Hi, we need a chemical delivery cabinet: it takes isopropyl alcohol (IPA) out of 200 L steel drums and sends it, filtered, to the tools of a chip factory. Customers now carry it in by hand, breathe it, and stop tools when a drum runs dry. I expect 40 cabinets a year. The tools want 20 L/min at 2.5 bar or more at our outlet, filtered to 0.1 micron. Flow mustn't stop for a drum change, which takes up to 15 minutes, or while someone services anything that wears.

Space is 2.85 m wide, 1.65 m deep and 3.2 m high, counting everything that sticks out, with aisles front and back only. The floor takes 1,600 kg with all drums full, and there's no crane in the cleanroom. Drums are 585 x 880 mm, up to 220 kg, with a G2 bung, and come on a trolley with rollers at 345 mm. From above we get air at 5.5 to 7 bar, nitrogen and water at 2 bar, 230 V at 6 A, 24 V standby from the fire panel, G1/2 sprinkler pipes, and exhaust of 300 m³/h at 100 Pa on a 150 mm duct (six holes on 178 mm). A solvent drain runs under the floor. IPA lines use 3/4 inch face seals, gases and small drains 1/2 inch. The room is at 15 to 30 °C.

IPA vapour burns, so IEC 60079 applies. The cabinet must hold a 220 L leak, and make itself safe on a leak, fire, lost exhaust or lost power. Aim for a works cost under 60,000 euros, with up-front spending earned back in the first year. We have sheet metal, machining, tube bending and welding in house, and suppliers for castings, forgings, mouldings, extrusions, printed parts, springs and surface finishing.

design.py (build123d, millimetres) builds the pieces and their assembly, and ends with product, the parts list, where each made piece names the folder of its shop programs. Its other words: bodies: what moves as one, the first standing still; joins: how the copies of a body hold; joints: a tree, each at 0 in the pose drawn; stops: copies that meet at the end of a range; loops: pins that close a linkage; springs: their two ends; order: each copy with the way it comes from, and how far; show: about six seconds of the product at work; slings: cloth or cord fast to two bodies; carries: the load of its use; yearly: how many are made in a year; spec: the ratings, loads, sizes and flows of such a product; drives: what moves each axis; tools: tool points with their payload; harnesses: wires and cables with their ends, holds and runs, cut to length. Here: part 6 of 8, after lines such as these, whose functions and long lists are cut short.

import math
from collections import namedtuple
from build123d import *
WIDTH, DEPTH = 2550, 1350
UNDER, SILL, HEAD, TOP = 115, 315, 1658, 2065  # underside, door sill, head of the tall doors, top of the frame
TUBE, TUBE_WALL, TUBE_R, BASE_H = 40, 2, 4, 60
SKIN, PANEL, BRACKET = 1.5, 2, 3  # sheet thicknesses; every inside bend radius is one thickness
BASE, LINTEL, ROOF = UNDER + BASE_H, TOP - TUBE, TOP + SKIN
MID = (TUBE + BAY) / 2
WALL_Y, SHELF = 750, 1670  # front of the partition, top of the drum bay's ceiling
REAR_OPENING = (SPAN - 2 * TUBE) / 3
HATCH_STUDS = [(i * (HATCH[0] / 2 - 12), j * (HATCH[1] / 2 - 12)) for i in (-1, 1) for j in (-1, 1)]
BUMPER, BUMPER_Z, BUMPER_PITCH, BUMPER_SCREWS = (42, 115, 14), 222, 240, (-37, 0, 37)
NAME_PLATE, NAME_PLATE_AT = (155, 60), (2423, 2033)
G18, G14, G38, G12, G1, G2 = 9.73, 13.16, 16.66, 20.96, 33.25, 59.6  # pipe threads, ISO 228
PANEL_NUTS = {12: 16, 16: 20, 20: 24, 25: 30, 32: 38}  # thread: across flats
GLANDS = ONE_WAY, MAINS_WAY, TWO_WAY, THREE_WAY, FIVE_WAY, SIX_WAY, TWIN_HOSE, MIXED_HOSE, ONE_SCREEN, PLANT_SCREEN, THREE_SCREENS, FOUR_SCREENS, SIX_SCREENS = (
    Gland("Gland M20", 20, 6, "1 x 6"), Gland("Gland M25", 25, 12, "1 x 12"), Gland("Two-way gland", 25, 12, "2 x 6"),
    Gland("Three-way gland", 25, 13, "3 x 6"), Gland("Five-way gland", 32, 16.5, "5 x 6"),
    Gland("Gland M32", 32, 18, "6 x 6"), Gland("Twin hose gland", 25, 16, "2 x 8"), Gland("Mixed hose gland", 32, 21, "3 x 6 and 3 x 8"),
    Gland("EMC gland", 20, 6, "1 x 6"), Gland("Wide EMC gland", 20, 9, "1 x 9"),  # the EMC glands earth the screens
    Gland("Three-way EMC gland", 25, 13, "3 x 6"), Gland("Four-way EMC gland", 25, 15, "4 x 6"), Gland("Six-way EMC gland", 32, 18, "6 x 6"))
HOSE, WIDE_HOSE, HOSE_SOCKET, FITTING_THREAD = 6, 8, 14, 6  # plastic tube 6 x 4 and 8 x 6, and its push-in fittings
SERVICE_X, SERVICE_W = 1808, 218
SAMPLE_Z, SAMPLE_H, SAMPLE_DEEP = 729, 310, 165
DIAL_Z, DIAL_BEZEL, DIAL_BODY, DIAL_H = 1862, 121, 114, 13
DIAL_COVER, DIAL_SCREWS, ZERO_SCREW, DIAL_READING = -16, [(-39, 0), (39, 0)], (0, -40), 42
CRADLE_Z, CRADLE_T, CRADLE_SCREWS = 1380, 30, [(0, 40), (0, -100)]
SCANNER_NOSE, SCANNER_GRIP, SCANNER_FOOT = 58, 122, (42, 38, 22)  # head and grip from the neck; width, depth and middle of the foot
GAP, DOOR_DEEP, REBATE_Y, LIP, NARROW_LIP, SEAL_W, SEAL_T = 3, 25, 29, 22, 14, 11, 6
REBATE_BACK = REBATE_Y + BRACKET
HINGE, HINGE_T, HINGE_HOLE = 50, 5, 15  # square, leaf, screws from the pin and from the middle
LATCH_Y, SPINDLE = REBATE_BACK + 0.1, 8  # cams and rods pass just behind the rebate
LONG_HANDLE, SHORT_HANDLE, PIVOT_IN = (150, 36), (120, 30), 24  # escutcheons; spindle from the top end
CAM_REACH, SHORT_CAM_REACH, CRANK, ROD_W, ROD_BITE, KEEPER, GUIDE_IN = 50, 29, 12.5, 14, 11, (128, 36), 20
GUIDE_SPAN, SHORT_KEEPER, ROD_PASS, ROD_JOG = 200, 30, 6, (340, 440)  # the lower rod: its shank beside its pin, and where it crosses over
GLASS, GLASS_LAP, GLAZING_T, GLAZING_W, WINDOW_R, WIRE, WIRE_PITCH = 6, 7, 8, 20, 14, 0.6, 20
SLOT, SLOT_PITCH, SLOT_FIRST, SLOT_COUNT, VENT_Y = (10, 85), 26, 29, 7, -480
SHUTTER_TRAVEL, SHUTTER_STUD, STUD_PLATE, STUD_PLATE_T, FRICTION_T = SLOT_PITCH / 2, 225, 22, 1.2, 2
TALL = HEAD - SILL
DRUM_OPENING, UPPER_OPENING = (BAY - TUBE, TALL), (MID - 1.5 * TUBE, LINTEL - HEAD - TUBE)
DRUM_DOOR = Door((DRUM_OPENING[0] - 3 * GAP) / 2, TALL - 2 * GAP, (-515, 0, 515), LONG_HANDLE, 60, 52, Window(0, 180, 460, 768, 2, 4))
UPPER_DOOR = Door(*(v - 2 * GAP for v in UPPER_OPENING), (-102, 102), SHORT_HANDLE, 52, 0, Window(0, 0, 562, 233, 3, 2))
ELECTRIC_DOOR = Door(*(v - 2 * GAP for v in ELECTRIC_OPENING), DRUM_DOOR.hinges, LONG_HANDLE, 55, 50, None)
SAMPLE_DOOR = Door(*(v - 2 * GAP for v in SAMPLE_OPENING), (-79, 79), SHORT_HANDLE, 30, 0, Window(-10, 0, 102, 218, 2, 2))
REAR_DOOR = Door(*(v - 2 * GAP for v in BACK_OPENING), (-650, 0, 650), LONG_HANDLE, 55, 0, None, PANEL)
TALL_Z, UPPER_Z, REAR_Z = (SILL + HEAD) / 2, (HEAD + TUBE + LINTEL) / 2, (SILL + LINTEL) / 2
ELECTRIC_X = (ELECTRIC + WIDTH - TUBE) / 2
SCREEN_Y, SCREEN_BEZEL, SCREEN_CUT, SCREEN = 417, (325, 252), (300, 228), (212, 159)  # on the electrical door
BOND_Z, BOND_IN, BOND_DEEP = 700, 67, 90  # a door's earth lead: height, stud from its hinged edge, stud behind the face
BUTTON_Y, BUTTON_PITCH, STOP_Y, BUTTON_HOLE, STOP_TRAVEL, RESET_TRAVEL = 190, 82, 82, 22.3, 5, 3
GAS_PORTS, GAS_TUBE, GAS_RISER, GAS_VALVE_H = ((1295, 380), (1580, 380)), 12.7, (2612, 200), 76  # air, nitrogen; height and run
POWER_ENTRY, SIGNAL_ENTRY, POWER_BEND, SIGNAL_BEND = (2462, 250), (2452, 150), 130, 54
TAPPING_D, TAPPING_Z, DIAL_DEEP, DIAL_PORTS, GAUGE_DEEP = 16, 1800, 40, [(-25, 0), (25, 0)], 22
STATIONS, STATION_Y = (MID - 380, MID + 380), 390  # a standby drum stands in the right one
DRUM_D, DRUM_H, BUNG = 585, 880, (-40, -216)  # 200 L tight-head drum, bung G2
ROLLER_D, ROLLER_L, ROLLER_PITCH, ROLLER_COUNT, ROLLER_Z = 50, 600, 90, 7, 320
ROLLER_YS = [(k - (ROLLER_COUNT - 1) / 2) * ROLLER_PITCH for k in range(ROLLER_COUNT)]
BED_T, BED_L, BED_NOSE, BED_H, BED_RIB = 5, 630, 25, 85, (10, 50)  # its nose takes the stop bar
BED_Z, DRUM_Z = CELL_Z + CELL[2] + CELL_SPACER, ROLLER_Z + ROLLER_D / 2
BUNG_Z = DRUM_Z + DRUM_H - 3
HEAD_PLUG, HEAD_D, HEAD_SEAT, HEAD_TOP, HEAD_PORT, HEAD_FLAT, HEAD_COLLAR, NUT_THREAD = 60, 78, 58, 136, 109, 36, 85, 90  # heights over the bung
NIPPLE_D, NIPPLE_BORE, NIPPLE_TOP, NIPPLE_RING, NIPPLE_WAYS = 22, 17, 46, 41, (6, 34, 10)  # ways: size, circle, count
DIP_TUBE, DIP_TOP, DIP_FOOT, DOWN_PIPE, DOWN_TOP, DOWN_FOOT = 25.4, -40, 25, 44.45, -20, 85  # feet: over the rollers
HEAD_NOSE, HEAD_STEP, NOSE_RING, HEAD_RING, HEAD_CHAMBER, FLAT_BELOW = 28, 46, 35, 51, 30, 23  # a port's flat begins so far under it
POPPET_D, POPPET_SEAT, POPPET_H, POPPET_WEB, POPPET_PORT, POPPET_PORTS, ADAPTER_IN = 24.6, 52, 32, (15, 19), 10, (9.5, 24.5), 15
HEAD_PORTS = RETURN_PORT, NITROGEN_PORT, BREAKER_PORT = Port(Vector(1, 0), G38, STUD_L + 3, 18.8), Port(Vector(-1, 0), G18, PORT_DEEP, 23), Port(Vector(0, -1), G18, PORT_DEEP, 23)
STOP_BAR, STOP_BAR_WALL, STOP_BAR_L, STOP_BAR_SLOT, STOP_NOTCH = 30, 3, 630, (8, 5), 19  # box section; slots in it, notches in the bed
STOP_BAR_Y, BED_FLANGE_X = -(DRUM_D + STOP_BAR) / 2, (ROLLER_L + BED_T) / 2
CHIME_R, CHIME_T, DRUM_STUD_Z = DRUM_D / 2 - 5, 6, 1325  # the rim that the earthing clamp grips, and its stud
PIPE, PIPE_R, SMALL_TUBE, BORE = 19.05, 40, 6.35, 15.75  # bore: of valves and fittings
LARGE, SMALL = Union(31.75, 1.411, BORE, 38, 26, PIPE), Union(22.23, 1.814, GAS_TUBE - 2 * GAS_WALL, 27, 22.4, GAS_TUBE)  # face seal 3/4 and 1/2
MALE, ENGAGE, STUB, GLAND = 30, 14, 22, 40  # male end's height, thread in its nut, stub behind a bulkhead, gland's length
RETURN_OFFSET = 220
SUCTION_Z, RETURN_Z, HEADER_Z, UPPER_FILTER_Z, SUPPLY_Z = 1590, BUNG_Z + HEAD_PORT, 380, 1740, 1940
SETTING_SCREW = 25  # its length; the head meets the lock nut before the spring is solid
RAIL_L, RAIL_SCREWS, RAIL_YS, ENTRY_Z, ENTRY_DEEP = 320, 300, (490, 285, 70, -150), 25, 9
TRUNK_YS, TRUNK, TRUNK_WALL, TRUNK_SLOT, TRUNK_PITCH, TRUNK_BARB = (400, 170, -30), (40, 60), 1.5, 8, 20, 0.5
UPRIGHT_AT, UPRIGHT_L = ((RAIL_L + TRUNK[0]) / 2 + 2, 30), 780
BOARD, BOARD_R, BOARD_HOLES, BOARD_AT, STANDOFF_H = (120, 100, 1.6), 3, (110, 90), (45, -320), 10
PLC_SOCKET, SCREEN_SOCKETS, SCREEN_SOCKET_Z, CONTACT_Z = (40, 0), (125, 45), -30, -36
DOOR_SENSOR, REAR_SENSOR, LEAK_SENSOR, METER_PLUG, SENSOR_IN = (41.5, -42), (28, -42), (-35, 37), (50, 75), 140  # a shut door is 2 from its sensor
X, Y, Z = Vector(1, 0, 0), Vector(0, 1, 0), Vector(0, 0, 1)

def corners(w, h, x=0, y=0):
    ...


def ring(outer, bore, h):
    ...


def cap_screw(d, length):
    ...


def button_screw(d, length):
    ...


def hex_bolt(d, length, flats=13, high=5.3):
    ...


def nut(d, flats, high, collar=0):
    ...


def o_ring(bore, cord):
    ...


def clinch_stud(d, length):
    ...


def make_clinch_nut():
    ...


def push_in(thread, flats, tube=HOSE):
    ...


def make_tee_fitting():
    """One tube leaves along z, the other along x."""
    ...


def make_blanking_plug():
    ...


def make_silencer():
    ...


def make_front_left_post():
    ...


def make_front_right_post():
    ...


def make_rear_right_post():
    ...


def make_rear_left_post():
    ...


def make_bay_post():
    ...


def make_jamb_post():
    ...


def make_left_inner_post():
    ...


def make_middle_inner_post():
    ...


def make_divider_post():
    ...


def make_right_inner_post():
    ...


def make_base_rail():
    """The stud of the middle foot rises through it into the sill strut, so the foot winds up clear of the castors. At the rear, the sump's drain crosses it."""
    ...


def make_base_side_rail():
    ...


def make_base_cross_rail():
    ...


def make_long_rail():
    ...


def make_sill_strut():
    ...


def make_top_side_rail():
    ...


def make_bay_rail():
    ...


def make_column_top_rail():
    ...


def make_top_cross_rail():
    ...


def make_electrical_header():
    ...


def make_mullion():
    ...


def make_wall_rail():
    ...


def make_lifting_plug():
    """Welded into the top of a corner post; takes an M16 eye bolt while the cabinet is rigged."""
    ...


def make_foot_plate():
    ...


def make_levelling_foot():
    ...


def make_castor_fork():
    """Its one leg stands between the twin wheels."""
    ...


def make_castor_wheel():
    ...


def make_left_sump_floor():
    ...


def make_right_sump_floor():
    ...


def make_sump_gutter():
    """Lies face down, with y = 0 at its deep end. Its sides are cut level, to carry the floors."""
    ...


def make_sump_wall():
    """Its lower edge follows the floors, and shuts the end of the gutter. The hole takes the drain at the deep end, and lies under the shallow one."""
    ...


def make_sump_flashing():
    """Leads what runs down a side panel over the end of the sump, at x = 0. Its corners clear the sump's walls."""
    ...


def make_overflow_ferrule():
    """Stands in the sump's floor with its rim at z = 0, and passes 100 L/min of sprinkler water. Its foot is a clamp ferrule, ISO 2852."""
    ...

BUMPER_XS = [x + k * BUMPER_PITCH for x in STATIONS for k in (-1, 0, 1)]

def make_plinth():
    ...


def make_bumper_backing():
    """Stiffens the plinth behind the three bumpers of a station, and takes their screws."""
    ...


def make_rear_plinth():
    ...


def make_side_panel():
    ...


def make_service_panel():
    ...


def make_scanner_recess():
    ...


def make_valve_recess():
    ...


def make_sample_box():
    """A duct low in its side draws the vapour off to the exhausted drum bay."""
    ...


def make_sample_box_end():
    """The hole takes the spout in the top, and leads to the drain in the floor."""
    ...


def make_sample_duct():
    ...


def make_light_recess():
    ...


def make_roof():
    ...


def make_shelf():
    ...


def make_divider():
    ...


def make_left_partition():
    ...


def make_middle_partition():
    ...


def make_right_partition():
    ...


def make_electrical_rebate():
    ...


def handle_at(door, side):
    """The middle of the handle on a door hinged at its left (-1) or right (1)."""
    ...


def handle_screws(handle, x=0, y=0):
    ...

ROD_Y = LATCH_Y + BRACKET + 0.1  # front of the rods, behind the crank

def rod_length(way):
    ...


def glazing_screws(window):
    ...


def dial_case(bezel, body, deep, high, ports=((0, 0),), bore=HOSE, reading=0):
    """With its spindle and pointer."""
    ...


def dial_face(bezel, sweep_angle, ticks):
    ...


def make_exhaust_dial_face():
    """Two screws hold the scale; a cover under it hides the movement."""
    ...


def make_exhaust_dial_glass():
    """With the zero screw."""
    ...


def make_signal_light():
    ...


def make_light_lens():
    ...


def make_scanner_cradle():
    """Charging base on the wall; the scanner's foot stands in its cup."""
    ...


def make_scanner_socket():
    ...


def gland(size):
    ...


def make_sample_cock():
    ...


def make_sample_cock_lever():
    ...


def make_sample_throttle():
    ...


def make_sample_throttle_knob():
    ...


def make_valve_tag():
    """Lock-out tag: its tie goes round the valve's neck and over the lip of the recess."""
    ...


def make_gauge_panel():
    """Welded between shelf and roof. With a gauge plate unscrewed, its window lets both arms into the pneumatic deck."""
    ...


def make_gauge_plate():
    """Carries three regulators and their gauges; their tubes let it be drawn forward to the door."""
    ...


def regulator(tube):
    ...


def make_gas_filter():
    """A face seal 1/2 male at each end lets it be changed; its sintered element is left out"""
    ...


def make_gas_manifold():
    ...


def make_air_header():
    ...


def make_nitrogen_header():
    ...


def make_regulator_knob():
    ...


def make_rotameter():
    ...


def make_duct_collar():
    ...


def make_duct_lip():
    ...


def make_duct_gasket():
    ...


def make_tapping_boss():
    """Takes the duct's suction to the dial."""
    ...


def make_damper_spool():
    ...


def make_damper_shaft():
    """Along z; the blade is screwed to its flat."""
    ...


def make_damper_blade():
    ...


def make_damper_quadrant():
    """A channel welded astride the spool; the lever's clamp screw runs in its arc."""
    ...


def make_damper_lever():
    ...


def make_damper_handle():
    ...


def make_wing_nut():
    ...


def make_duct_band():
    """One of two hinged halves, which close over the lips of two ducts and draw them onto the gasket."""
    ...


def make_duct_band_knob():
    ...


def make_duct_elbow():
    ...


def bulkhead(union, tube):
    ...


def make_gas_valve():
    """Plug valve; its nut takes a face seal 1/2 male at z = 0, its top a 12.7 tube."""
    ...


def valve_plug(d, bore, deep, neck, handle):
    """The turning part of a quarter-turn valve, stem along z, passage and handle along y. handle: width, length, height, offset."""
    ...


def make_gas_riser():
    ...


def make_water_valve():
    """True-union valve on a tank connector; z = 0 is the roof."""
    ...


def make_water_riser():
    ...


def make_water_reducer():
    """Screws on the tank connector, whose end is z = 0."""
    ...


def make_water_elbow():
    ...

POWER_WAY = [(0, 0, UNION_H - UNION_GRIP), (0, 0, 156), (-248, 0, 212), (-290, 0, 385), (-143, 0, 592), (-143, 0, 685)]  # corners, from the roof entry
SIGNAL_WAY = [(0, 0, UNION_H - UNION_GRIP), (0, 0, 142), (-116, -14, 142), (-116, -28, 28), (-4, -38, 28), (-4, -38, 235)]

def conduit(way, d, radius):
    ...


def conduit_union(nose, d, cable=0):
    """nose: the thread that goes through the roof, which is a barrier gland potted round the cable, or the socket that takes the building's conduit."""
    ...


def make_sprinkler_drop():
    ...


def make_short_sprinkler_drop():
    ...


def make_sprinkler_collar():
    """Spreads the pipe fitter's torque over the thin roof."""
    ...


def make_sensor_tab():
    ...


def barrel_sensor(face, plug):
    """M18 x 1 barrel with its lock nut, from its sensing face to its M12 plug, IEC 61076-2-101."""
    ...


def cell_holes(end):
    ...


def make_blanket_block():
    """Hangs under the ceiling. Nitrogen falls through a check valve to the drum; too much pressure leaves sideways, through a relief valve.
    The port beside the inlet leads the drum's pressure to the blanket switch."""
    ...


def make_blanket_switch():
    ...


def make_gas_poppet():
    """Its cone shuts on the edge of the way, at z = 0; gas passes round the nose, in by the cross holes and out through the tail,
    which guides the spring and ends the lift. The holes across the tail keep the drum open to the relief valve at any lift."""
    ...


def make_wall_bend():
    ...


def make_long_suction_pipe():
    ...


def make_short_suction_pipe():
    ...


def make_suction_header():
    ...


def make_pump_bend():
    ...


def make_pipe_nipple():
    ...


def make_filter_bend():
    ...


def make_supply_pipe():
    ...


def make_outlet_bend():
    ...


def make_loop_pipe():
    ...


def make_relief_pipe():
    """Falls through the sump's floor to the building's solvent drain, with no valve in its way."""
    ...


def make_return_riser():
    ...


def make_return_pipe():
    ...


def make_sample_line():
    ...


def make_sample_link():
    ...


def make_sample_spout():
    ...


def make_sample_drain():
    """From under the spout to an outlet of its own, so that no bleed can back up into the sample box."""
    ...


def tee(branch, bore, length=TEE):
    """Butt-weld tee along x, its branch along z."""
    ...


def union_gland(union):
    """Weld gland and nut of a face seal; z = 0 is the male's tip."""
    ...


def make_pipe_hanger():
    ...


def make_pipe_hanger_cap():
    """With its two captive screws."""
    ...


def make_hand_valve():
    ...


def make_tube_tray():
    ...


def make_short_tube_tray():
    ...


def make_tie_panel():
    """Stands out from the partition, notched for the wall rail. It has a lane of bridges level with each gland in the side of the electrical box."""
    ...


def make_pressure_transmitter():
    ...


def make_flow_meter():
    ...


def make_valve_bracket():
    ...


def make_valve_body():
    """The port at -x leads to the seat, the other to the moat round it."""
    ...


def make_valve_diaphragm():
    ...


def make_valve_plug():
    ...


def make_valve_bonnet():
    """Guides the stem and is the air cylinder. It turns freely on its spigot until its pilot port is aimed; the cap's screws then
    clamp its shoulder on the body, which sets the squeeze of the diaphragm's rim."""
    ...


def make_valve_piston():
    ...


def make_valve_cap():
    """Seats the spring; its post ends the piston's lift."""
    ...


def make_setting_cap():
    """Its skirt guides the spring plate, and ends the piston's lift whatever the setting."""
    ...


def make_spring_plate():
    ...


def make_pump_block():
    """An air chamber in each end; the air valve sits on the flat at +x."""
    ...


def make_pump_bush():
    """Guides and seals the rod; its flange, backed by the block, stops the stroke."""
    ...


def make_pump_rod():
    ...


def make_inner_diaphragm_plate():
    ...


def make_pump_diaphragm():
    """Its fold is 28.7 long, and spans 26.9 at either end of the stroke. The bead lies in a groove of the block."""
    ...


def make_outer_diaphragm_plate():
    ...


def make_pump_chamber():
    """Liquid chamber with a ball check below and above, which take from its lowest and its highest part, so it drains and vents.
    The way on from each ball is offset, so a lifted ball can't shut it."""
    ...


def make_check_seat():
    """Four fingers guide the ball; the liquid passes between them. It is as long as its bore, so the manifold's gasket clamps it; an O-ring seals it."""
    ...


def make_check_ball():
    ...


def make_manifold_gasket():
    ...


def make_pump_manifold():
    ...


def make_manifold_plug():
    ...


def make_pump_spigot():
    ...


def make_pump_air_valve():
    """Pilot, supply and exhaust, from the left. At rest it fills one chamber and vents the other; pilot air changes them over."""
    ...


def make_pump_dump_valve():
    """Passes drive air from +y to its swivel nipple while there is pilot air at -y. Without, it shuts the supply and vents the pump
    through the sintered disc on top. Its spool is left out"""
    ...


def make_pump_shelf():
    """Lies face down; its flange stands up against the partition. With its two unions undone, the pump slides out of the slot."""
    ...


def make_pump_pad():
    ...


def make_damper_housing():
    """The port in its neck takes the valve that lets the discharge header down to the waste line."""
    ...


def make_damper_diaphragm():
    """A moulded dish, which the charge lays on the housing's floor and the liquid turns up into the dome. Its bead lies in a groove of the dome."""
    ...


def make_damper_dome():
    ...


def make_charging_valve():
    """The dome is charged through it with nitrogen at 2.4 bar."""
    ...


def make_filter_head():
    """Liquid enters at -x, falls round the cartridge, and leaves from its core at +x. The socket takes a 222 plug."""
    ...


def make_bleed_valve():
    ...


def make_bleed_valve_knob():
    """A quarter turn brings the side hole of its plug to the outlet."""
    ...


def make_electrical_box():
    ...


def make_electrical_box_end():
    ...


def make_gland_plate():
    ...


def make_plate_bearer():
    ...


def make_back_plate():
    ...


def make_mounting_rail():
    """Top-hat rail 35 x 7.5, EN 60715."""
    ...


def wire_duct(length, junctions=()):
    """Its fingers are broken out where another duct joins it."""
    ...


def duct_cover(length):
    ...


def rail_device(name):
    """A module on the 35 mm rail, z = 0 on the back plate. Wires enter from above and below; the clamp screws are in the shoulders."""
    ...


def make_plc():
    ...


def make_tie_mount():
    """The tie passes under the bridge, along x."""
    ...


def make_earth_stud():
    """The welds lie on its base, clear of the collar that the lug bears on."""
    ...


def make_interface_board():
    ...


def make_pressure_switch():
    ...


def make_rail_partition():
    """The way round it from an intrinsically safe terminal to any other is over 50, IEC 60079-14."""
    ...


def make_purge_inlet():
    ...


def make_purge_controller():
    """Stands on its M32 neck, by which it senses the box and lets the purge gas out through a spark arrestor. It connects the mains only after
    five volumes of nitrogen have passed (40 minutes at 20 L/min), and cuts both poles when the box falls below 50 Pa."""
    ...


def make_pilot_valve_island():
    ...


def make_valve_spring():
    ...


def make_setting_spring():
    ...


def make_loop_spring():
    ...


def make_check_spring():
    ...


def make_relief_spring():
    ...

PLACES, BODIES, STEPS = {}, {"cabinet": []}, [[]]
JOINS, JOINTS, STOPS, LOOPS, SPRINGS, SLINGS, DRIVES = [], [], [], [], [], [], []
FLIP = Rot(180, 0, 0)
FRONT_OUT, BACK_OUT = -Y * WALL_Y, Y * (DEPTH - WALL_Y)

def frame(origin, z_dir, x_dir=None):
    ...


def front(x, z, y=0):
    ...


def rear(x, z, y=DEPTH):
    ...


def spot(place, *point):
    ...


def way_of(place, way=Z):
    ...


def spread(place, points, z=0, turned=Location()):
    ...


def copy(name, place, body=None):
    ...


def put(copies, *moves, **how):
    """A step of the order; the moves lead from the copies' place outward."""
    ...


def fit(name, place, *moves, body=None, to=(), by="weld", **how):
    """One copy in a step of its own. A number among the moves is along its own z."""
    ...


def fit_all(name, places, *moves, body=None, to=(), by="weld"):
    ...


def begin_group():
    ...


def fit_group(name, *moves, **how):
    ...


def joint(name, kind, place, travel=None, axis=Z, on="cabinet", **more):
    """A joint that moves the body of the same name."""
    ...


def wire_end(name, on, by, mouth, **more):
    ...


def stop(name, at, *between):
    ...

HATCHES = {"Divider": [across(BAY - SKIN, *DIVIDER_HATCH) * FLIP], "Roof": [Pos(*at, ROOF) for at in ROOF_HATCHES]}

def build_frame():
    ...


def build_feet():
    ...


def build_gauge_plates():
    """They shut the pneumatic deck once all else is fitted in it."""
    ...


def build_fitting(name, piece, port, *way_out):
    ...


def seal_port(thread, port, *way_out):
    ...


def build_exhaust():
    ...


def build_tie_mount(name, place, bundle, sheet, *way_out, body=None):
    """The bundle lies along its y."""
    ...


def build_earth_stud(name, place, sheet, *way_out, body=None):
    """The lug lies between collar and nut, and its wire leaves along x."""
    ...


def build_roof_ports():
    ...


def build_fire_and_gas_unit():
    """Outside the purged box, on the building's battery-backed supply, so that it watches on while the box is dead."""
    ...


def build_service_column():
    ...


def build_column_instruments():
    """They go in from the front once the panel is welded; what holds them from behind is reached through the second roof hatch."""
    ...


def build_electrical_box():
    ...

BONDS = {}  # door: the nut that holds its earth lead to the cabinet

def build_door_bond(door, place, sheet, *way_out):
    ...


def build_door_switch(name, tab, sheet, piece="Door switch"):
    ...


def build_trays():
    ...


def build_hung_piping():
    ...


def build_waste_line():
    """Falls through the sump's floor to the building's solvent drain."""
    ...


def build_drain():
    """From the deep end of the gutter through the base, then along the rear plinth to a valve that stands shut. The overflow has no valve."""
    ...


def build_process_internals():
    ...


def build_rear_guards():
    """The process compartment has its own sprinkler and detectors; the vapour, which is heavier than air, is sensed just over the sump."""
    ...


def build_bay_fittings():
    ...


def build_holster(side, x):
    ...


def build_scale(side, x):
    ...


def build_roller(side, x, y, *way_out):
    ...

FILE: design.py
def build_station(side, x):
    bed = Pos(x, STATION_Y, BED_Z)
    begin_group()
    tray_copy = fit("Roller bed", bed * FLIP)
    fit_all("Bed rib", [front(x, BED_Z + BED_T, STATION_Y + s * ROLLER_PITCH / 2) for s in (-1, 1)], Z * 120, to=[tray_copy])
    for y in ROLLER_YS:
        if y:
            build_roller(side, x, y)
    fit_group(f"roller bed {side}", Z * 100, FRONT_OUT)
    fit_all("Load cell bolt", spread(bed, cell_holes(1), BED_T), 150, FRONT_OUT)
    build_roller(side, x, 0, Z * 100, FRONT_OUT)  # the middle one covers those bolts
    bung = Pos(x + BUNG[0], STATION_Y + BUNG[1], BUNG_Z)
    begin_group()
    drum = fit("Drum", Pos(x, STATION_Y, DRUM_Z))
    fit("Bung gasket", bung, 20)
    begin_group()
    insert = fit("Drum insert", bung)
    nipple = fit("Insert nipple", bung, 90, to=[insert])
    fit("Dip tube", bung * Pos(0, 0, DIP_TOP) * FLIP, 20, to=[nipple])
    fit("Down pipe", bung * Pos(0, 0, DOWN_TOP) * FLIP, DRUM_H, to=[nipple])
    fit("Nipple O-ring", bung * Pos(0, 0, NIPPLE_RING), 40)
    fit_group(f"drum insert {side}", Z * DRUM_H)
    fit_group(f"drum {side}", FRONT_OUT)
    fit("Drum stop bar", bed * Pos(0, STOP_BAR_Y, BED_H - STOP_NOTCH - STOP_BAR_SLOT[1] + STOP_BAR / 2), 50, FRONT_OUT, to=[tray_copy], by="rests")
    rim = Pos(x - CHIME_R, STATION_Y, DRUM_Z + DRUM_H)
    wire_end(f"clamp {side}", fit("Earthing clamp", rim, 30, FRONT_OUT, to=[drum], by="clamp"), "lead", rim * Pos(20, 0, 100))
    begin_group()
    head = fit("Dispense head", bung)
    fit("Head O-ring", bung * Pos(0, 0, HEAD_RING), -30)
    fit("Nose O-ring", bung * Pos(0, 0, NOSE_RING), -30)
    collar = fit("Coupling nut", bung * Pos(0, 0, HEAD_SEAT + 4), 100, body=f"coupling nut {side}")
    fit("Head poppet", bung * Pos(0, 0, NIPPLE_TOP), 100)
    fit("Poppet spring", bung * Pos(0, 0, NIPPLE_TOP + POPPET_H), 100)
    fit("Suction connector", seal_port(G1, bung * Pos(0, 0, HEAD_TOP)), 30)
    back, nitrogen, breaker = (bung * frame(port.way * HEAD_FLAT + Z * HEAD_PORT, port.way, Z.cross(port.way)) for port in HEAD_PORTS)
    fit("Return connector", seal_port(G38, back), 20)
    build_fitting(f"head {side}", "Wide air fitting", nitrogen, 20)
    fit("Vacuum breaker", breaker, 20)
    fit_group(f"dispense head {side}", Z * 50, FRONT_OUT)
    joint(f"coupling nut {side}", "screw", bung, [0, 6 * 360], pitch=3, comes_out=True, holds_by=[collar, insert])
    for name, tip, out, wall in (("Suction hose", spot(bung, 0, 0, HEAD_TOP + MALE), Z, (x + BUNG[0], SUCTION_Z)),
                                 ("Return hose", spot(bung, HEAD_FLAT + MALE, 0, HEAD_PORT), X, (x + BUNG[0] + RETURN_OFFSET, RETURN_Z))):
        fit("Hose end", front(*wall, WALL_Y - MALE), FRONT_OUT)
        fit("Hose end", frame(tip, out), 40, FRONT_OUT)
        fit(name, Pos(tip), in_place="threaded")


def build_opening(kind, place, *frame_members):
    ring_at = place * Pos(0, 0, -REBATE_Y)
    made = fit(f"{kind} rebate", ring_at, 60, to=frame_members) if frame_members else f"{kind} rebate-1"
    return fit(f"{kind} door seal", ring_at, 60, to=[made], by="glue")


def build_window(kind, window, place, name, leaf):
    inside = place * Pos(window.x, window.y, -SKIN)
    w, h = glazing_screws(window)[-1]
    bars = spread(inside, [(-w, 0), (w, 0)], 0, Rot(0, 0, 90)) if h > w else spread(inside, [(0, -h), (0, h)])
    fit_all(f"{kind} glazing bar", bars, -50, body=name, to=[leaf])
    put([copy(f"{kind} {part}", inside * Pos(0, 0, -GLAZING_T / 2), name) for part in ("pane", "pane wires", "pane channel")], way_of(place) * -60)
    fit(f"{kind} pane retainer", inside * Pos(0, 0, -GLAZING_T), -50, body=name)
    fit_all("Button screw M4x6", spread(inside, glazing_screws(window), -GLAZING_T - SKIN, FLIP), 50, body=name)


def build_shutter(place, name, leaf):
    vent, slide = place * Pos(0, VENT_Y, -SKIN), name.replace("drum door", "vent shutter")
    studs, shut = [(s * SHUTTER_STUD, 0) for s in (-1, 1)], vent * Pos(-SHUTTER_TRAVEL / 2, 0)
    pins = fit_all("Plate stud", spread(vent, studs, 0, FLIP), 50, body=name, to=[leaf])
    shutter = fit("Vent shutter", shut, -60, body=slide)
    fit("Shutter knob", shut, 20, body=slide, to=[shutter])
    washers = fit_all("Friction washer", spread(vent, studs, -SKIN, FLIP), 50, body=name)
    fit_all("Lock nut M4", spread(vent, studs, -SKIN - FRICTION_T, FLIP), 50, body=name)
    joint(slide, "slide", shut, [0, SHUTTER_TRAVEL], X, name, holds_by=[washers[0], shutter])
    for at in (0, SHUTTER_TRAVEL):
        stop(slide, at, shutter, pins[0])


def build_latch_rods(pivot, side, name, handle):
    tail = pivot * Pos(0, 0, -LATCH_Y)
    for way, end in ((1, "upper"), (-1, "lower")):
        pin, bolt = Vector(-side * way * CRANK, way * CRANK), f"{name} {end} rod"
        bar = pivot * frame(pin - Z * (ROD_Y + BRACKET * (side > 0)), Z * -side, X * -side * way)
        fit(f"{end.capitalize()} latch rod", bar, Z * -way * (GUIDE_SPAN + 50), way_of(pivot) * -30, body=bolt)
        fit("Crank pin", tail * Pos(pin - Z * BRACKET) * FLIP, 20, body=handle)
        joint(bolt, "slide", bar, [-2 * CRANK, 0], Y, name)
        LOOPS.append({"between": [bolt, handle], "type": "slot", "at": bar.position, "axis": way_of(pivot), "along": X})


def build_door(name, piece, door, place, side, seal, kind=None, half_turn=False):
    """A door hinged at its left (-1) or right (1), as seen from outside."""
    out, handle, rods = way_of(place), f"{name} handle", door in (DRUM_DOOR, ELECTRIC_DOOR)
    lock = place * Pos(*handle_at(door, side))
    pivot = lock * Pos(0, door.handle[0] / 2 - PIVOT_IN)
    hinges = [place * Pos(side * (door.w + GAP) / 2, y) * Rot(0, 0, 90 + 90 * side) for y in door.hinges]
    on_door, on_frame = ([p for h in hinges for p in spread(h, [(x, -HINGE_HOLE), (x, HINGE_HOLE)])] for x in (HINGE_HOLE, -HINGE_HOLE))
    begin_group()
    leaf = fit(piece, place * Rot(0, 0, 180 * half_turn), body=name)
    if rods:
        guides = [(-side * CRANK, way * (rod_length(way) - GUIDE_IN - GUIDE_SPAN / 2)) for way in (1, -1)]
        fit_all("Rod guide", spread(pivot, guides, -SKIN, Rot(0, 0, 90)), -40, body=name, to=[leaf])
    if door is DRUM_DOOR:
        build_shutter(place, name, leaf)
    if door.window:
        build_window(kind, door.window, place, name, leaf)
    if door is ELECTRIC_DOOR:
        build_controls(place, name, leaf)
    if name in BONDS:
        stud = place * Pos(side * (door.w / 2 - BOND_IN), BOND_Z - place.position.Z, -door.t)
        build_earth_stud(f"{name} earth", stud * FLIP * Rot(0, 0, 90), leaf, body=name)
    size = "Long" if door.handle is LONG_HANDLE else "Short"
    pair = put([copy(f"{size} handle housing", lock, name), copy(f"{size} handle", pivot, handle)], out * 60)
    fit_all("Button screw M4x6", spread(lock, handle_screws(door.handle), -door.t, FLIP), 60, body=name)
    if door is DRUM_DOOR:
        fit("Latch crank", pivot * Pos(0, 0, -LATCH_Y) * Rot(0, 0, -45 * side), -20, body=handle)
    else:
        fit("Short latch cam" if door is SAMPLE_DOOR else "Latch cam", pivot * Pos(0, 0, -LATCH_Y) * Rot(0, 0, 90 + 90 * side), -30, body=handle)
    if rods:
        build_latch_rods(pivot, side, name, handle)
    fit("Cam screw", pivot * Pos(0, 0, -LATCH_Y - BRACKET) * FLIP, 30, body=handle)
    for h in hinges:
        _, flap = put([copy("Hinge frame leaf", h), copy("Hinge door leaf", h, name)], out * 40)
        if door is REAR_DOOR:
            JOINS.append([flap, leaf, "weld"])  # plug welds through its two holes
    if door is not REAR_DOOR:
        fit_all("Hinge nut plate", [h * Pos(HINGE_HOLE, 0, -door.t) for h in hinges], -60, body=name)
        fit_all("Hinge screw", [p * Pos(0, 0, HINGE_T) for p in on_door], 50, body=name)
    catch = door.handle_in - CRANK + ROD_W / 2 if rods else LIP - GAP  # the latch is hooked in first, then the hinge side swung home
    swing = -side * math.degrees(math.asin((DOOR_DEEP + 2) / (door.w - catch)))
    fit_group(name, way_of(place * Rot(0, swing, 0), X) * side * 30, out * 100, turn={"at": spot(place, side * (catch - door.w / 2), 0), "axis": Z, "angle": swing})
    fit_all("Hinge screw", [p * Pos(0, 0, HINGE_T) for p in on_frame], 50)
    joint(name, "hinge", hinges[0] * Pos(0, 0, HINGE_T), [0, DOOR_SWING.get(name, 180)], -Y, after={handle: 90}, holds_by="hand")
    joint(handle, "hinge", pivot, [0, 90], Z * side, name, holds_by=pair)
    stop(name, 0, leaf, seal)


DOOR_SWING = {"right drum door": 170, "right upper door": 174, "sample door": 170, "rear door B": 175, "rear door C": 175}  # until they meet a neighbour


def build_controls(place, name, leaf):
    out, screen = way_of(place), place * Pos(0, SCREEN_Y)
    put([copy(part, screen, name) for part in ("Touch panel", "Touch screen gasket", "Touch screen")], out * 70)
    fit_all("Button screw M4x6", spread(screen, corners(SCREEN_CUT[0] + 12, SCREEN_CUT[1] - 40), -SKIN, FLIP), 60, body=name)
    lamp, buzzer, reset, halt = spread(place, [(k * BUTTON_PITCH, BUTTON_Y) for k in (-1, 0, 1)] + [(0, STOP_Y)])
    put([copy("Power lamp", lamp, name), copy("Power lamp lens", lamp * Pos(0, 0, 2), name)], out * 70)
    fit("Buzzer", buzzer, 70, body=name)
    fit("Stop button guard", halt, 30, body=name)
    for button, at, travel in (("Reset button", reset, RESET_TRAVEL), ("Stop button", halt * Pos(0, 0, 2), STOP_TRAVEL)):
        put([copy(button, at, name), copy(f"{button} head", at * Pos(0, 0, 2 + travel), button.lower())], out * 90)
    fit_all("Control nut", [p * Pos(0, 0, -SKIN) * FLIP for p in (lamp, buzzer, reset, halt)], 60, body=name)
    for piece, s in (("Power lamp", -1), ("Buzzer", -1), ("Reset button", -1), ("Stop button", 1)):
        wire_end(piece.lower(), f"{piece}-1", "ferrule", PLACES[piece][0] * frame((0, s * 10, CONTACT_Z), Y * s, X), pitch=3.5)
    for end, plug, x in zip(("screen network", "screen supply"), ("RJ45", "pluggable 5.08 2"), SCREEN_SOCKETS):
        wire_end(end, "Touch panel-1", plug, screen * frame((x, (1 - SCREEN_CUT[1]) / 2, SCREEN_SOCKET_Z), -Y, X))
    inside = place * Pos(0, 0, -SKIN)
    for k, (x, y, turned, bundle) in enumerate(((155, 30, 0, 11), (155, 100, 0, 11), (55, 136, 90, 7), (-30, 136, 90, 4)), 1):
        build_tie_mount(f"door {k}", inside * Pos(x, y) * FLIP * Rot(0, 0, turned), bundle, leaf, body=name)


REAR_OPENINGS = {}  # door: place, seal

def build_rear_openings():
    posts = ["Rear right post-1"]
    for k in (1, 2):
        x = WIDTH - TUBE / 2 - k * (REAR_OPENING + TUBE)
        posts.append(fit("Rear door post", Pos(x, DEPTH - TUBE / 2, SILL) * Rot(0, 0, 180), Y * 100, to=["Long rail-2", "Long rail-4"]))
    posts.append("Rear left post-1")
    for k, side in enumerate("ABC"):
        name, x = f"rear door {side}", WIDTH / 2 + (1 - k) * (REAR_OPENING + TUBE)
        if k:
            build_door_bond(name, frame((x + (REAR_OPENING + TUBE) / 2, DEPTH - TUBE, BOND_Z), -Y, -Z), posts[k], -X * 100, BACK_OUT)
        else:
            build_door_bond(name, frame((WIDTH - PANEL, DEPTH - BOND_DEEP, BOND_Z), -X, -Z), "Side panel-2", BACK_OUT)
        REAR_OPENINGS[name] = rear(x, REAR_Z), build_opening("Rear", rear(x, REAR_Z), *posts[k:k + 2], "Long rail-2", "Long rail-4")
        tab = rear(x - REAR_OPENING / 2 + SENSOR_IN, LINTEL, DEPTH - REBATE_BACK)
        build_door_switch(f"rear switch {side}", tab, f"Rear rebate-{k + 1}", "Rear door switch")


def build_doors():
    for name, (place, seal) in REAR_OPENINGS.items():
        build_door(name, "Rear door", REAR_DOOR, place, -1, seal)
    begin_group()
    ring_at = front(MID, TALL_Z, REBATE_Y)
    made = fit("Drum rebate", ring_at, to=["Front left post-1", "Bay post-1", "Bay rail-1", "Long rail-1"])
    for turned, rail in ((0, "Bay rail-1"), (180, "Long rail-1")):
        fit("Rod keeper", ring_at * Rot(0, 0, turned) * Pos(0, (TALL - KEEPER[1]) / 2, -2 * BRACKET) * FLIP, 20, to=[made, rail])
    fit_group("drum rebate", -Y * 60)
    seal = build_opening("Drum", front(MID, TALL_Z))
    for side, word, post in ((-1, "left", "Front left post-1"), (1, "right", "Bay post-1")):
        place = front(MID + side * (DRUM_DOOR.w + GAP) / 2, TALL_Z)
        build_door(f"{word} drum door", f"{word.capitalize()} drum door", DRUM_DOOR, place, side, seal, "Drum")
        place = front(MID + side * (UPPER_OPENING[0] + TUBE) / 2, UPPER_Z)
        upper_seal = build_opening("Upper", place, post, "Mullion-1", "Bay rail-1", "Bay rail-2")
        build_door(f"{word} upper door", "Upper door", UPPER_DOOR, place, side, upper_seal, "Upper", side > 0)
    place = front(SERVICE_X, SAMPLE_Z)
    build_door("sample door", "Sample door", SAMPLE_DOOR, place, -1, build_opening("Sample", place, "Sample box-1"), "Sample")
    place = front(ELECTRIC_X, TALL_Z)
    build_door("electrical door", "Electrical door", ELECTRIC_DOOR, place, 1, build_opening("Electrical", place))
    for button, travel in (("Reset button", RESET_TRAVEL), ("Stop button", STOP_TRAVEL)):
        joint(button.lower(), "slide", PLACES[button][0], [0, travel], -Z, "electrical door")


def build_hatch(place, *way_out):
    fit("Hatch cover", place, 30, *way_out)
    fit_all("Lock nut M4", spread(place, HATCH_STUDS, SKIN), 30, *way_out)


build_frame()
build_feet()
build_exhaust()
build_roof_ports()
build_fire_and_gas_unit()
build_electrical_box()
build_service_column()
build_column_instruments()
build_trays()
build_hung_piping()
build_drain()
build_waste_line()
build_process_internals()
build_rear_guards()
build_rear_openings()
for station in zip("AB", STATIONS):
    build_holster(*station)
build_bay_fittings()
build_gauge_plates()
for station in zip("AB", STATIONS):
    build_scale(*station)
build_hatch(*HATCHES["Divider"], FRONT_OUT)
for roof_hatch in HATCHES["Roof"]:
    build_hatch(roof_hatch)
for station in zip("AB", STATIONS):
    build_station(*station)
build_doors()
fit("Name plate", front(*NAME_PLATE_AT), 30, to=["Service panel-1"], by="glue")
fit_all("Bumper", [front(x, BUMPER_Z) for x in BUMPER_XS], 30)
fit_all("Cap screw M5x16", [front(x, BUMPER_Z + z, -BUMPER[2] / 2) for x in BUMPER_XS for z in BUMPER_SCREWS], 30)
fit("Barcode scanner", PLACES["Scanner cradle"][0] * Pos(0, 0, CRADLE_T + SCANNER_NOSE) * Rot(-90, 0, 0), 15, -Y * 120, to=["Scanner cradle-1"], by="rests")


def placed(name, piece):
    return [place * piece for place in PLACES[name]]


if __name__ == "__main__":
    assembly = Compound(children=[
        *placed("Base rail", make_base_rail()),  # Base rail
        *placed("Front left post", make_front_left_post()),  # Front left post
        *placed("Front right post", make_front_right_post()),  # Front right post
        *placed("Base side rail", make_base_side_rail()),  # Base side rail
        *placed("Base cross rail", make_base_cross_rail()),  # Base cross rail
        *placed("Rear left post", make_rear_left_post()),  # Rear left post
        *placed("Rear right post", make_rear_right_post()),  # Rear right post
        *placed("Lifting plug", make_lifting_plug()),  # Lifting plug
        *placed("Foot plate", make_foot_plate()),  # Foot plate
        *placed("Sump gutter", make_sump_gutter()),  # Sump gutter
        *placed("Left sump floor", make_left_sump_floor()),  # Left sump floor
        *placed("Right sump floor", make_right_sump_floor()),  # Right sump floor
        *placed("Sump flashing", make_sump_flashing()),  # Sump flashing
        *placed("Sump wall", make_sump_wall()),  # Sump wall
        *placed("Sill strut", make_sill_strut()),  # Sill strut
        *placed("Long rail", make_long_rail()),  # Long rail
        *placed("Plinth", make_plinth()),  # Plinth
        *placed("Bumper backing", make_bumper_backing()),  # Bumper backing
        *placed("Rear plinth", make_rear_plinth()),  # Rear plinth
        *placed("Left inner post", make_left_inner_post()),  # Left inner post
        *placed("Middle inner post", make_middle_inner_post()),  # Middle inner post
        *placed("Divider post", make_divider_post()),  # Divider post
        *placed("Right inner post", make_right_inner_post()),  # Right inner post
        *placed("Bay post", make_bay_post()),  # Bay post
        *placed("Jamb post", make_jamb_post()),  # Jamb post
        *placed("Electrical header", make_electrical_header()),  # Electrical header
        *placed("Bay rail", make_bay_rail()),  # Bay rail
        *placed("Mullion", make_mullion()),  # Mullion
        *placed("Divider", make_divider()),  # Divider
        *placed("Hatch stud", clinch_stud(4, 12)),  # Hatch stud
        *placed("Wall rail", make_wall_rail()),  # Wall rail
        *placed("Shelf", make_shelf()),  # Shelf
        *placed("Sensor tab", make_sensor_tab()),  # Sensor tab
        *placed("Leak switch", barrel_sensor(*LEAK_SENSOR)),  # Leak switch
        *placed("Left partition", make_left_partition()),  # Left partition
        *placed("Middle partition", make_middle_partition()),  # Middle partition
        *placed("Right partition", make_right_partition()),  # Right partition
        *placed("Column top rail", make_column_top_rail()),  # Column top rail
        *placed("Top side rail", make_top_side_rail()),  # Top side rail
        *placed("Top cross rail", make_top_cross_rail()),  # Top cross rail
        *placed("Side panel", make_side_panel()),  # Side panel
        *placed("Gauge panel", make_gauge_panel()),  # Gauge panel
        *placed("Gauge plate", make_gauge_plate()),  # Gauge plate
        *placed("Gas manifold", make_gas_manifold()),  # Gas manifold
        *placed("Blanking plug", make_blanking_plug()),  # Blanking plug
        *placed("Gas union gland", union_gland(SMALL)),  # Gas union gland
        *placed("Gas filter", make_gas_filter()),  # Gas filter
        *placed("Air header", make_air_header()),  # Air header
        *placed("Nitrogen header", make_nitrogen_header()),  # Nitrogen header
        *placed("Pressure gauge case", dial_case(58, 52, GAUGE_DEEP, 8)),  # Pressure gauge case
        *placed("Pressure gauge face", dial_face(58, 270, 11)),  # Pressure gauge face
        *placed("Blanket gauge case", dial_case(58, 52, GAUGE_DEEP, 8)),  # Blanket gauge case
        *placed("Blanket gauge face", dial_face(58, 270, 11)),  # Blanket gauge face
        *placed("Pressure gauge ring", ring(62, 52, 6)),  # Pressure gauge ring
        *placed("Regulator", regulator(HOSE)),  # Regulator
        *placed("Regulator knob", make_regulator_knob()),  # Regulator knob
        *placed("Blanket regulator", regulator(WIDE_HOSE)),  # Blanket regulator
        *placed("Blanket regulator knob", make_regulator_knob()),  # Blanket regulator knob
        *placed("Pump regulator", regulator(WIDE_HOSE)),  # Pump regulator
        *placed("Pump regulator knob", make_regulator_knob()),  # Pump regulator knob
        *placed("Regulator nut", ring(48, 36, 8)),  # Regulator nut
        *placed("Rotameter", make_rotameter()),  # Rotameter
        *placed("Panel nut M16", nut(16, PANEL_NUTS[16], 4)),  # Panel nut M16
        *placed("Roof", make_roof()),  # Roof
        *placed("Castor fork", make_castor_fork()),  # Castor fork
        *placed("Castor wheel", make_castor_wheel()),  # Castor wheel
        *placed("Levelling foot", make_levelling_foot()),  # Levelling foot
        *placed("Duct collar", make_duct_collar()),  # Duct collar
        *placed("Duct lip", make_duct_lip()),  # Duct lip
        *placed("Duct gasket", make_duct_gasket()),  # Duct gasket
        *placed("Tapping boss", make_tapping_boss()),  # Tapping boss
        *placed("Duct band", make_duct_band()),  # Duct band
        *placed("Duct band knob", make_duct_band_knob()),  # Duct band knob
        *placed("Damper spool", make_damper_spool()),  # Damper spool
        *placed("Damper quadrant", make_damper_quadrant()),  # Damper quadrant
        *placed("Damper clamp screw", hex_bolt(6, 16, 10, 4)),  # Damper clamp screw
        *placed("Damper shaft", make_damper_shaft()),  # Damper shaft
        *placed("Damper lever", make_damper_lever()),  # Damper lever
        *placed("Wing nut", make_wing_nut()),  # Wing nut
        *placed("Damper handle", make_damper_handle()),  # Damper handle
        *placed("Damper blade", make_damper_blade()),  # Damper blade
        *placed("Button screw M4x6", button_screw(4, 6)),  # Button screw M4x6
        *placed("Duct elbow", make_duct_elbow()),  # Duct elbow
        *placed("Gas bulkhead", bulkhead(SMALL, GAS_TUBE)),  # Gas bulkhead
        *placed("Gas valve", make_gas_valve()),  # Gas valve
        *placed("Gas valve handle", valve_plug(18, 9, 9, 13.2, (26, 46, 16, 0))),  # Gas valve handle
        *placed("Gas riser", make_gas_riser()),  # Gas riser
        *placed("Water valve", make_water_valve()),  # Water valve
        *placed("Water valve handle", valve_plug(28, 18, 13, 27.2, (26, 105, 24, 0))),  # Water valve handle
        *placed("Panel nut M32", nut(32, PANEL_NUTS[32], 4)),  # Panel nut M32
        *placed("Water riser", make_water_riser()),  # Water riser
        *placed("Water reducer", make_water_reducer()),  # Water reducer
        *placed("Water elbow", make_water_elbow()),  # Water elbow
        *placed("Power conduit", conduit(POWER_WAY, 38, POWER_BEND)),  # Power conduit
        *placed("Power conduit union", conduit_union(32, 38, MAINS_WAY.bore)),  # Power conduit union
        *placed("Power conduit socket", conduit_union(40, 38)),  # Power conduit socket
        *placed("Signal conduit", conduit(SIGNAL_WAY, 24, SIGNAL_BEND)),  # Signal conduit
        *placed("Signal conduit union", conduit_union(25, 24, PLANT_SCREEN.bore)),  # Signal conduit union
        *placed("Signal conduit socket", conduit_union(28, 24)),  # Signal conduit socket
        *placed("Panel nut M25", nut(25, PANEL_NUTS[25], 4)),  # Panel nut M25
        *placed("Sprinkler collar", make_sprinkler_collar()),  # Sprinkler collar
        *placed("Sprinkler drop", make_sprinkler_drop()),  # Sprinkler drop
        *placed("Short sprinkler drop", make_short_sprinkler_drop()),  # Short sprinkler drop
        *placed("Electrical box", make_electrical_box()),  # Electrical box
        *placed("Plate bearer", make_plate_bearer()),  # Plate bearer
        *placed("Electrical box end", make_electrical_box_end()),  # Electrical box end
        *placed("Gland plate", make_gland_plate()),  # Gland plate
        *placed("Electrical rebate", make_electrical_rebate()),  # Electrical rebate
        *placed("Gland M32", gland(SIX_WAY)),  # Gland M32
        *placed("Purge inlet", make_purge_inlet()),  # Purge inlet
        *placed("Purge controller", make_purge_controller()),  # Purge controller
        *placed("Back plate", make_back_plate()),  # Back plate
        *placed("Board standoff", ring(4.2, 3, STANDOFF_H)),  # Board standoff
        *placed("Clinch nut", make_clinch_nut()),  # Clinch nut
        *placed("Mounting rail", make_mounting_rail()),  # Mounting rail
        *placed("Wire duct", wire_duct(RAIL_L)),  # Wire duct
        *placed("Upright wire duct", wire_duct(UPRIGHT_L, [y - UPRIGHT_AT[1] for y in TRUNK_YS])),  # Upright wire duct
        *placed("Duct cover", duct_cover(RAIL_L)),  # Duct cover
        *placed("Upright duct cover", duct_cover(UPRIGHT_L)),  # Upright duct cover
        *placed("Rail end stop", rail_device("Rail end stop")),  # Rail end stop
        *placed("Main isolator", rail_device("Main isolator")),  # Main isolator
        *placed("Circuit breaker", rail_device("Circuit breaker")),  # Circuit breaker
        *placed("Electronic breaker", rail_device("Electronic breaker")),  # Electronic breaker
        *placed("Power supply", rail_device("Power supply")),  # Power supply
        *placed("Contactor", rail_device("Contactor")),  # Contactor
        *placed("Safety relay", rail_device("Safety relay")),  # Safety relay
        *placed("Pressure switch", make_pressure_switch()),  # Pressure switch
        *placed("Rail partition", make_rail_partition()),  # Rail partition
        *placed("PLC", make_plc()),  # PLC
        *placed("Digital module", rail_device("Digital module")),  # Digital module
        *placed("Analogue module", rail_device("Analogue module")),  # Analogue module
        *placed("Weighing module", rail_device("Weighing module")),  # Weighing module
        *placed("Safety barrier", rail_device("Safety barrier")),  # Safety barrier
        *placed("Loop barrier", rail_device("Loop barrier")),  # Loop barrier
        *placed("Terminal strip", rail_device("Terminal strip")),  # Terminal strip
        *placed("Earth terminal strip", rail_device("Earth terminal strip")),  # Earth terminal strip
        *placed("Distribution block", rail_device("Distribution block")),  # Distribution block
        *placed("Interface board", make_interface_board()),  # Interface board
        *placed("Board screw", button_screw(3, 6)),  # Board screw
        *placed("Pilot valve island", make_pilot_valve_island()),  # Pilot valve island
        *placed("Cap screw M5x16", cap_screw(5, 16)),  # Cap screw M5x16
        *placed("Back plate screw", cap_screw(6, 12)),  # Back plate screw
        *placed("Door switch", barrel_sensor(*DOOR_SENSOR)),  # Door switch
        *placed("Rear door switch", barrel_sensor(*REAR_SENSOR)),  # Rear door switch
        *placed("Sensor nut", nut(18, 24, 4)),  # Sensor nut
        *placed("Tie mount", make_tie_mount()),  # Tie mount
        *placed("Earth stud", make_earth_stud()),  # Earth stud
        *placed("Earth nut", nut(6, 10, 5.2, 1.8)),  # Earth nut
        *placed("Sample line", make_sample_line()),  # Sample line
        *placed("Service panel", make_service_panel()),  # Service panel
        *placed("Scanner recess", make_scanner_recess()),  # Scanner recess
        *placed("Valve recess", make_valve_recess()),  # Valve recess
        *placed("Sample box", make_sample_box()),  # Sample box
        *placed("Sample box end", make_sample_box_end()),  # Sample box end
        *placed("Sample duct", make_sample_duct()),  # Sample duct
        *placed("Sample drain", make_sample_drain()),  # Sample drain
        *placed("Light recess", make_light_recess()),  # Light recess
        *placed("Scanner cradle", make_scanner_cradle()),  # Scanner cradle
        *placed("Scanner socket", make_scanner_socket()),  # Scanner socket
        *placed("Panel nut M12", nut(12, PANEL_NUTS[12], 4)),  # Panel nut M12
        *placed("Exhaust dial case", dial_case(DIAL_BEZEL, DIAL_BODY, DIAL_DEEP, DIAL_H, DIAL_PORTS, 5, DIAL_READING)),  # Exhaust dial case
        *placed("Exhaust dial face", make_exhaust_dial_face()),  # Exhaust dial face
        *placed("Exhaust dial glass", make_exhaust_dial_glass()),  # Exhaust dial glass
        *placed("Exhaust dial ring", ring(DIAL_BODY + 14, DIAL_BODY, 6)),  # Exhaust dial ring
        *placed("Red lens", make_light_lens()),  # Red lens
        *placed("Amber lens", make_light_lens()),  # Amber lens
        *placed("Green lens", make_light_lens()),  # Green lens
        *placed("Signal light", make_signal_light()),  # Signal light
        *placed("Sample cock", make_sample_cock()),  # Sample cock
        *placed("Sample link", make_sample_link()),  # Sample link
        *placed("Sample throttle", make_sample_throttle()),  # Sample throttle
        *placed("Sample spout", make_sample_spout()),  # Sample spout
        *placed("Valve tag", make_valve_tag()),  # Valve tag
        *placed("Sample cock lever", make_sample_cock_lever()),  # Sample cock lever
        *placed("Sample throttle knob", make_sample_throttle_knob()),  # Sample throttle knob
        *placed("Tube tray", make_tube_tray()),  # Tube tray
        *placed("Short tube tray", make_short_tube_tray()),  # Short tube tray
        *placed("Tie panel", make_tie_panel()),  # Tie panel
        *placed("Pipe hanger", make_pipe_hanger()),  # Pipe hanger
        *placed("Pipe hanger cap", make_pipe_hanger_cap()),  # Pipe hanger cap
        *placed("Liquid bulkhead", bulkhead(LARGE, PIPE)),  # Liquid bulkhead
        *placed("Wall bend", make_wall_bend()),  # Wall bend
        *placed("Valve bracket", make_valve_bracket()),  # Valve bracket
        *placed("Valve body", make_valve_body()),  # Valve body
        *placed("Valve screw", cap_screw(6, 100)),  # Valve screw
        *placed("Long suction pipe", make_long_suction_pipe()),  # Long suction pipe
        *placed("Short suction pipe", make_short_suction_pipe()),  # Short suction pipe
        *placed("Weld tee", tee(PIPE, BORE)),  # Weld tee
        *placed("Suction header", make_suction_header()),  # Suction header
        *placed("Pipe nipple", make_pipe_nipple()),  # Pipe nipple
        *placed("Pump bend", make_pump_bend()),  # Pump bend
        *placed("Pump shelf", make_pump_shelf()),  # Pump shelf
        *placed("Pump pad", make_pump_pad()),  # Pump pad
        *placed("Pump block", make_pump_block()),  # Pump block
        *placed("Pump bush", make_pump_bush()),  # Pump bush
        *placed("Rod O-ring", o_ring(15.6, 2)),  # Rod O-ring
        *placed("Pump rod", make_pump_rod()),  # Pump rod
        *placed("Inner diaphragm plate", make_inner_diaphragm_plate()),  # Inner diaphragm plate
        *placed("Pump diaphragm", make_pump_diaphragm()),  # Pump diaphragm
        *placed("Outer diaphragm plate", make_outer_diaphragm_plate()),  # Outer diaphragm plate
        *placed("Pump chamber", make_pump_chamber()),  # Pump chamber
        *placed("Chamber screw", cap_screw(6, 35)),  # Chamber screw
        *placed("Check seat", make_check_seat()),  # Check seat
        *placed("Seat O-ring", o_ring(22.5, 2)),  # Seat O-ring
        *placed("Check ball", make_check_ball()),  # Check ball
        *placed("Manifold gasket", make_manifold_gasket()),  # Manifold gasket
        *placed("Pump manifold", make_pump_manifold()),  # Pump manifold
        *placed("Manifold plug", make_manifold_plug()),  # Manifold plug
        *placed("Pump spigot", make_pump_spigot()),  # Pump spigot
        *placed("Manifold screw", cap_screw(5, 40)),  # Manifold screw
        *placed("Pump air valve", make_pump_air_valve()),  # Pump air valve
        *placed("Pump dump valve", make_pump_dump_valve()),  # Pump dump valve
        *placed("Cap screw M6x20", cap_screw(6, 20)),  # Cap screw M6x20
        *placed("Union gland", union_gland(LARGE)),  # Union gland
        *placed("Hand valve", make_hand_valve()),  # Hand valve
        *placed("Damper housing", make_damper_housing()),  # Damper housing
        *placed("Instrument tee", tee(24, G14, 28)),  # Instrument tee
        *placed("Filter head", make_filter_head()),  # Filter head
        *placed("Return riser", make_return_riser()),  # Return riser
        *placed("Filter bend", make_filter_bend()),  # Filter bend
        *placed("Supply pipe", make_supply_pipe()),  # Supply pipe
        *placed("Sample tee", tee(SMALL_TUBE, SMALL_TUBE - 2)),  # Sample tee
        *placed("Flow meter", make_flow_meter()),  # Flow meter
        *placed("Outlet bend", make_outlet_bend()),  # Outlet bend
        *placed("Loop pipe", make_loop_pipe()),  # Loop pipe
        *placed("Relief pipe", make_relief_pipe()),  # Relief pipe
        *placed("Return pipe", make_return_pipe()),  # Return pipe
        *placed("Overflow ferrule", make_overflow_ferrule()),  # Overflow ferrule
        *placed("Hand valve lever", valve_plug(26, BORE, 13, 34.2, (22, 100, 6, 38))),  # Hand valve lever
        *placed("Valve piston", make_valve_piston()),  # Valve piston
        *placed("Stem O-ring", o_ring(10.5, 2)),  # Stem O-ring
        *placed("Piston O-ring", o_ring(44.5, 3)),  # Piston O-ring
        *placed("Valve bonnet", make_valve_bonnet()),  # Valve bonnet
        *placed("Valve diaphragm", make_valve_diaphragm()),  # Valve diaphragm
        *placed("Valve plug", make_valve_plug()),  # Valve plug
        *placed("Valve spring", make_valve_spring()),  # Valve spring
        *placed("Valve cap", make_valve_cap()),  # Valve cap
        *placed("Pilot fitting", push_in(5, 10)),  # Pilot fitting
        *placed("Tee fitting", make_tee_fitting()),  # Tee fitting
        *placed("Setting spring", make_setting_spring()),  # Setting spring
        *placed("Loop spring", make_loop_spring()),  # Loop spring
        *placed("Spring plate", make_spring_plate()),  # Spring plate
        *placed("Setting cap", make_setting_cap()),  # Setting cap
        *placed("Setting lock nut", nut(8, 13, 4)),  # Setting lock nut
        *placed("Setting screw", hex_bolt(8, SETTING_SCREW)),  # Setting screw
        *placed("Pressure transmitter", make_pressure_transmitter()),  # Pressure transmitter
        *placed("Damper diaphragm", make_damper_diaphragm()),  # Damper diaphragm
        *placed("Damper dome", make_damper_dome()),  # Damper dome
        *placed("Charging valve", make_charging_valve()),  # Charging valve
        *placed("Air fitting", push_in(G18, 14)),  # Air fitting
        *placed("Wide air fitting", push_in(G18, 14, WIDE_HOSE)),  # Wide air fitting
        *placed("Blanket fitting", push_in(G14, 17, WIDE_HOSE)),  # Blanket fitting
        *placed("Blanket switch", make_blanket_switch()),  # Blanket switch
        *placed("Silencer", make_silencer()),  # Silencer
        *placed("Blanket block", make_blanket_block()),  # Blanket block
        *placed("Gas poppet", make_gas_poppet()),  # Gas poppet
        *placed("Check spring", make_check_spring()),  # Check spring
        *placed("Relief spring", make_relief_spring()),  # Relief spring
        *placed("Bleed valve", make_bleed_valve()),  # Bleed valve
        *placed("Bleed valve knob", make_bleed_valve_knob()),  # Bleed valve knob
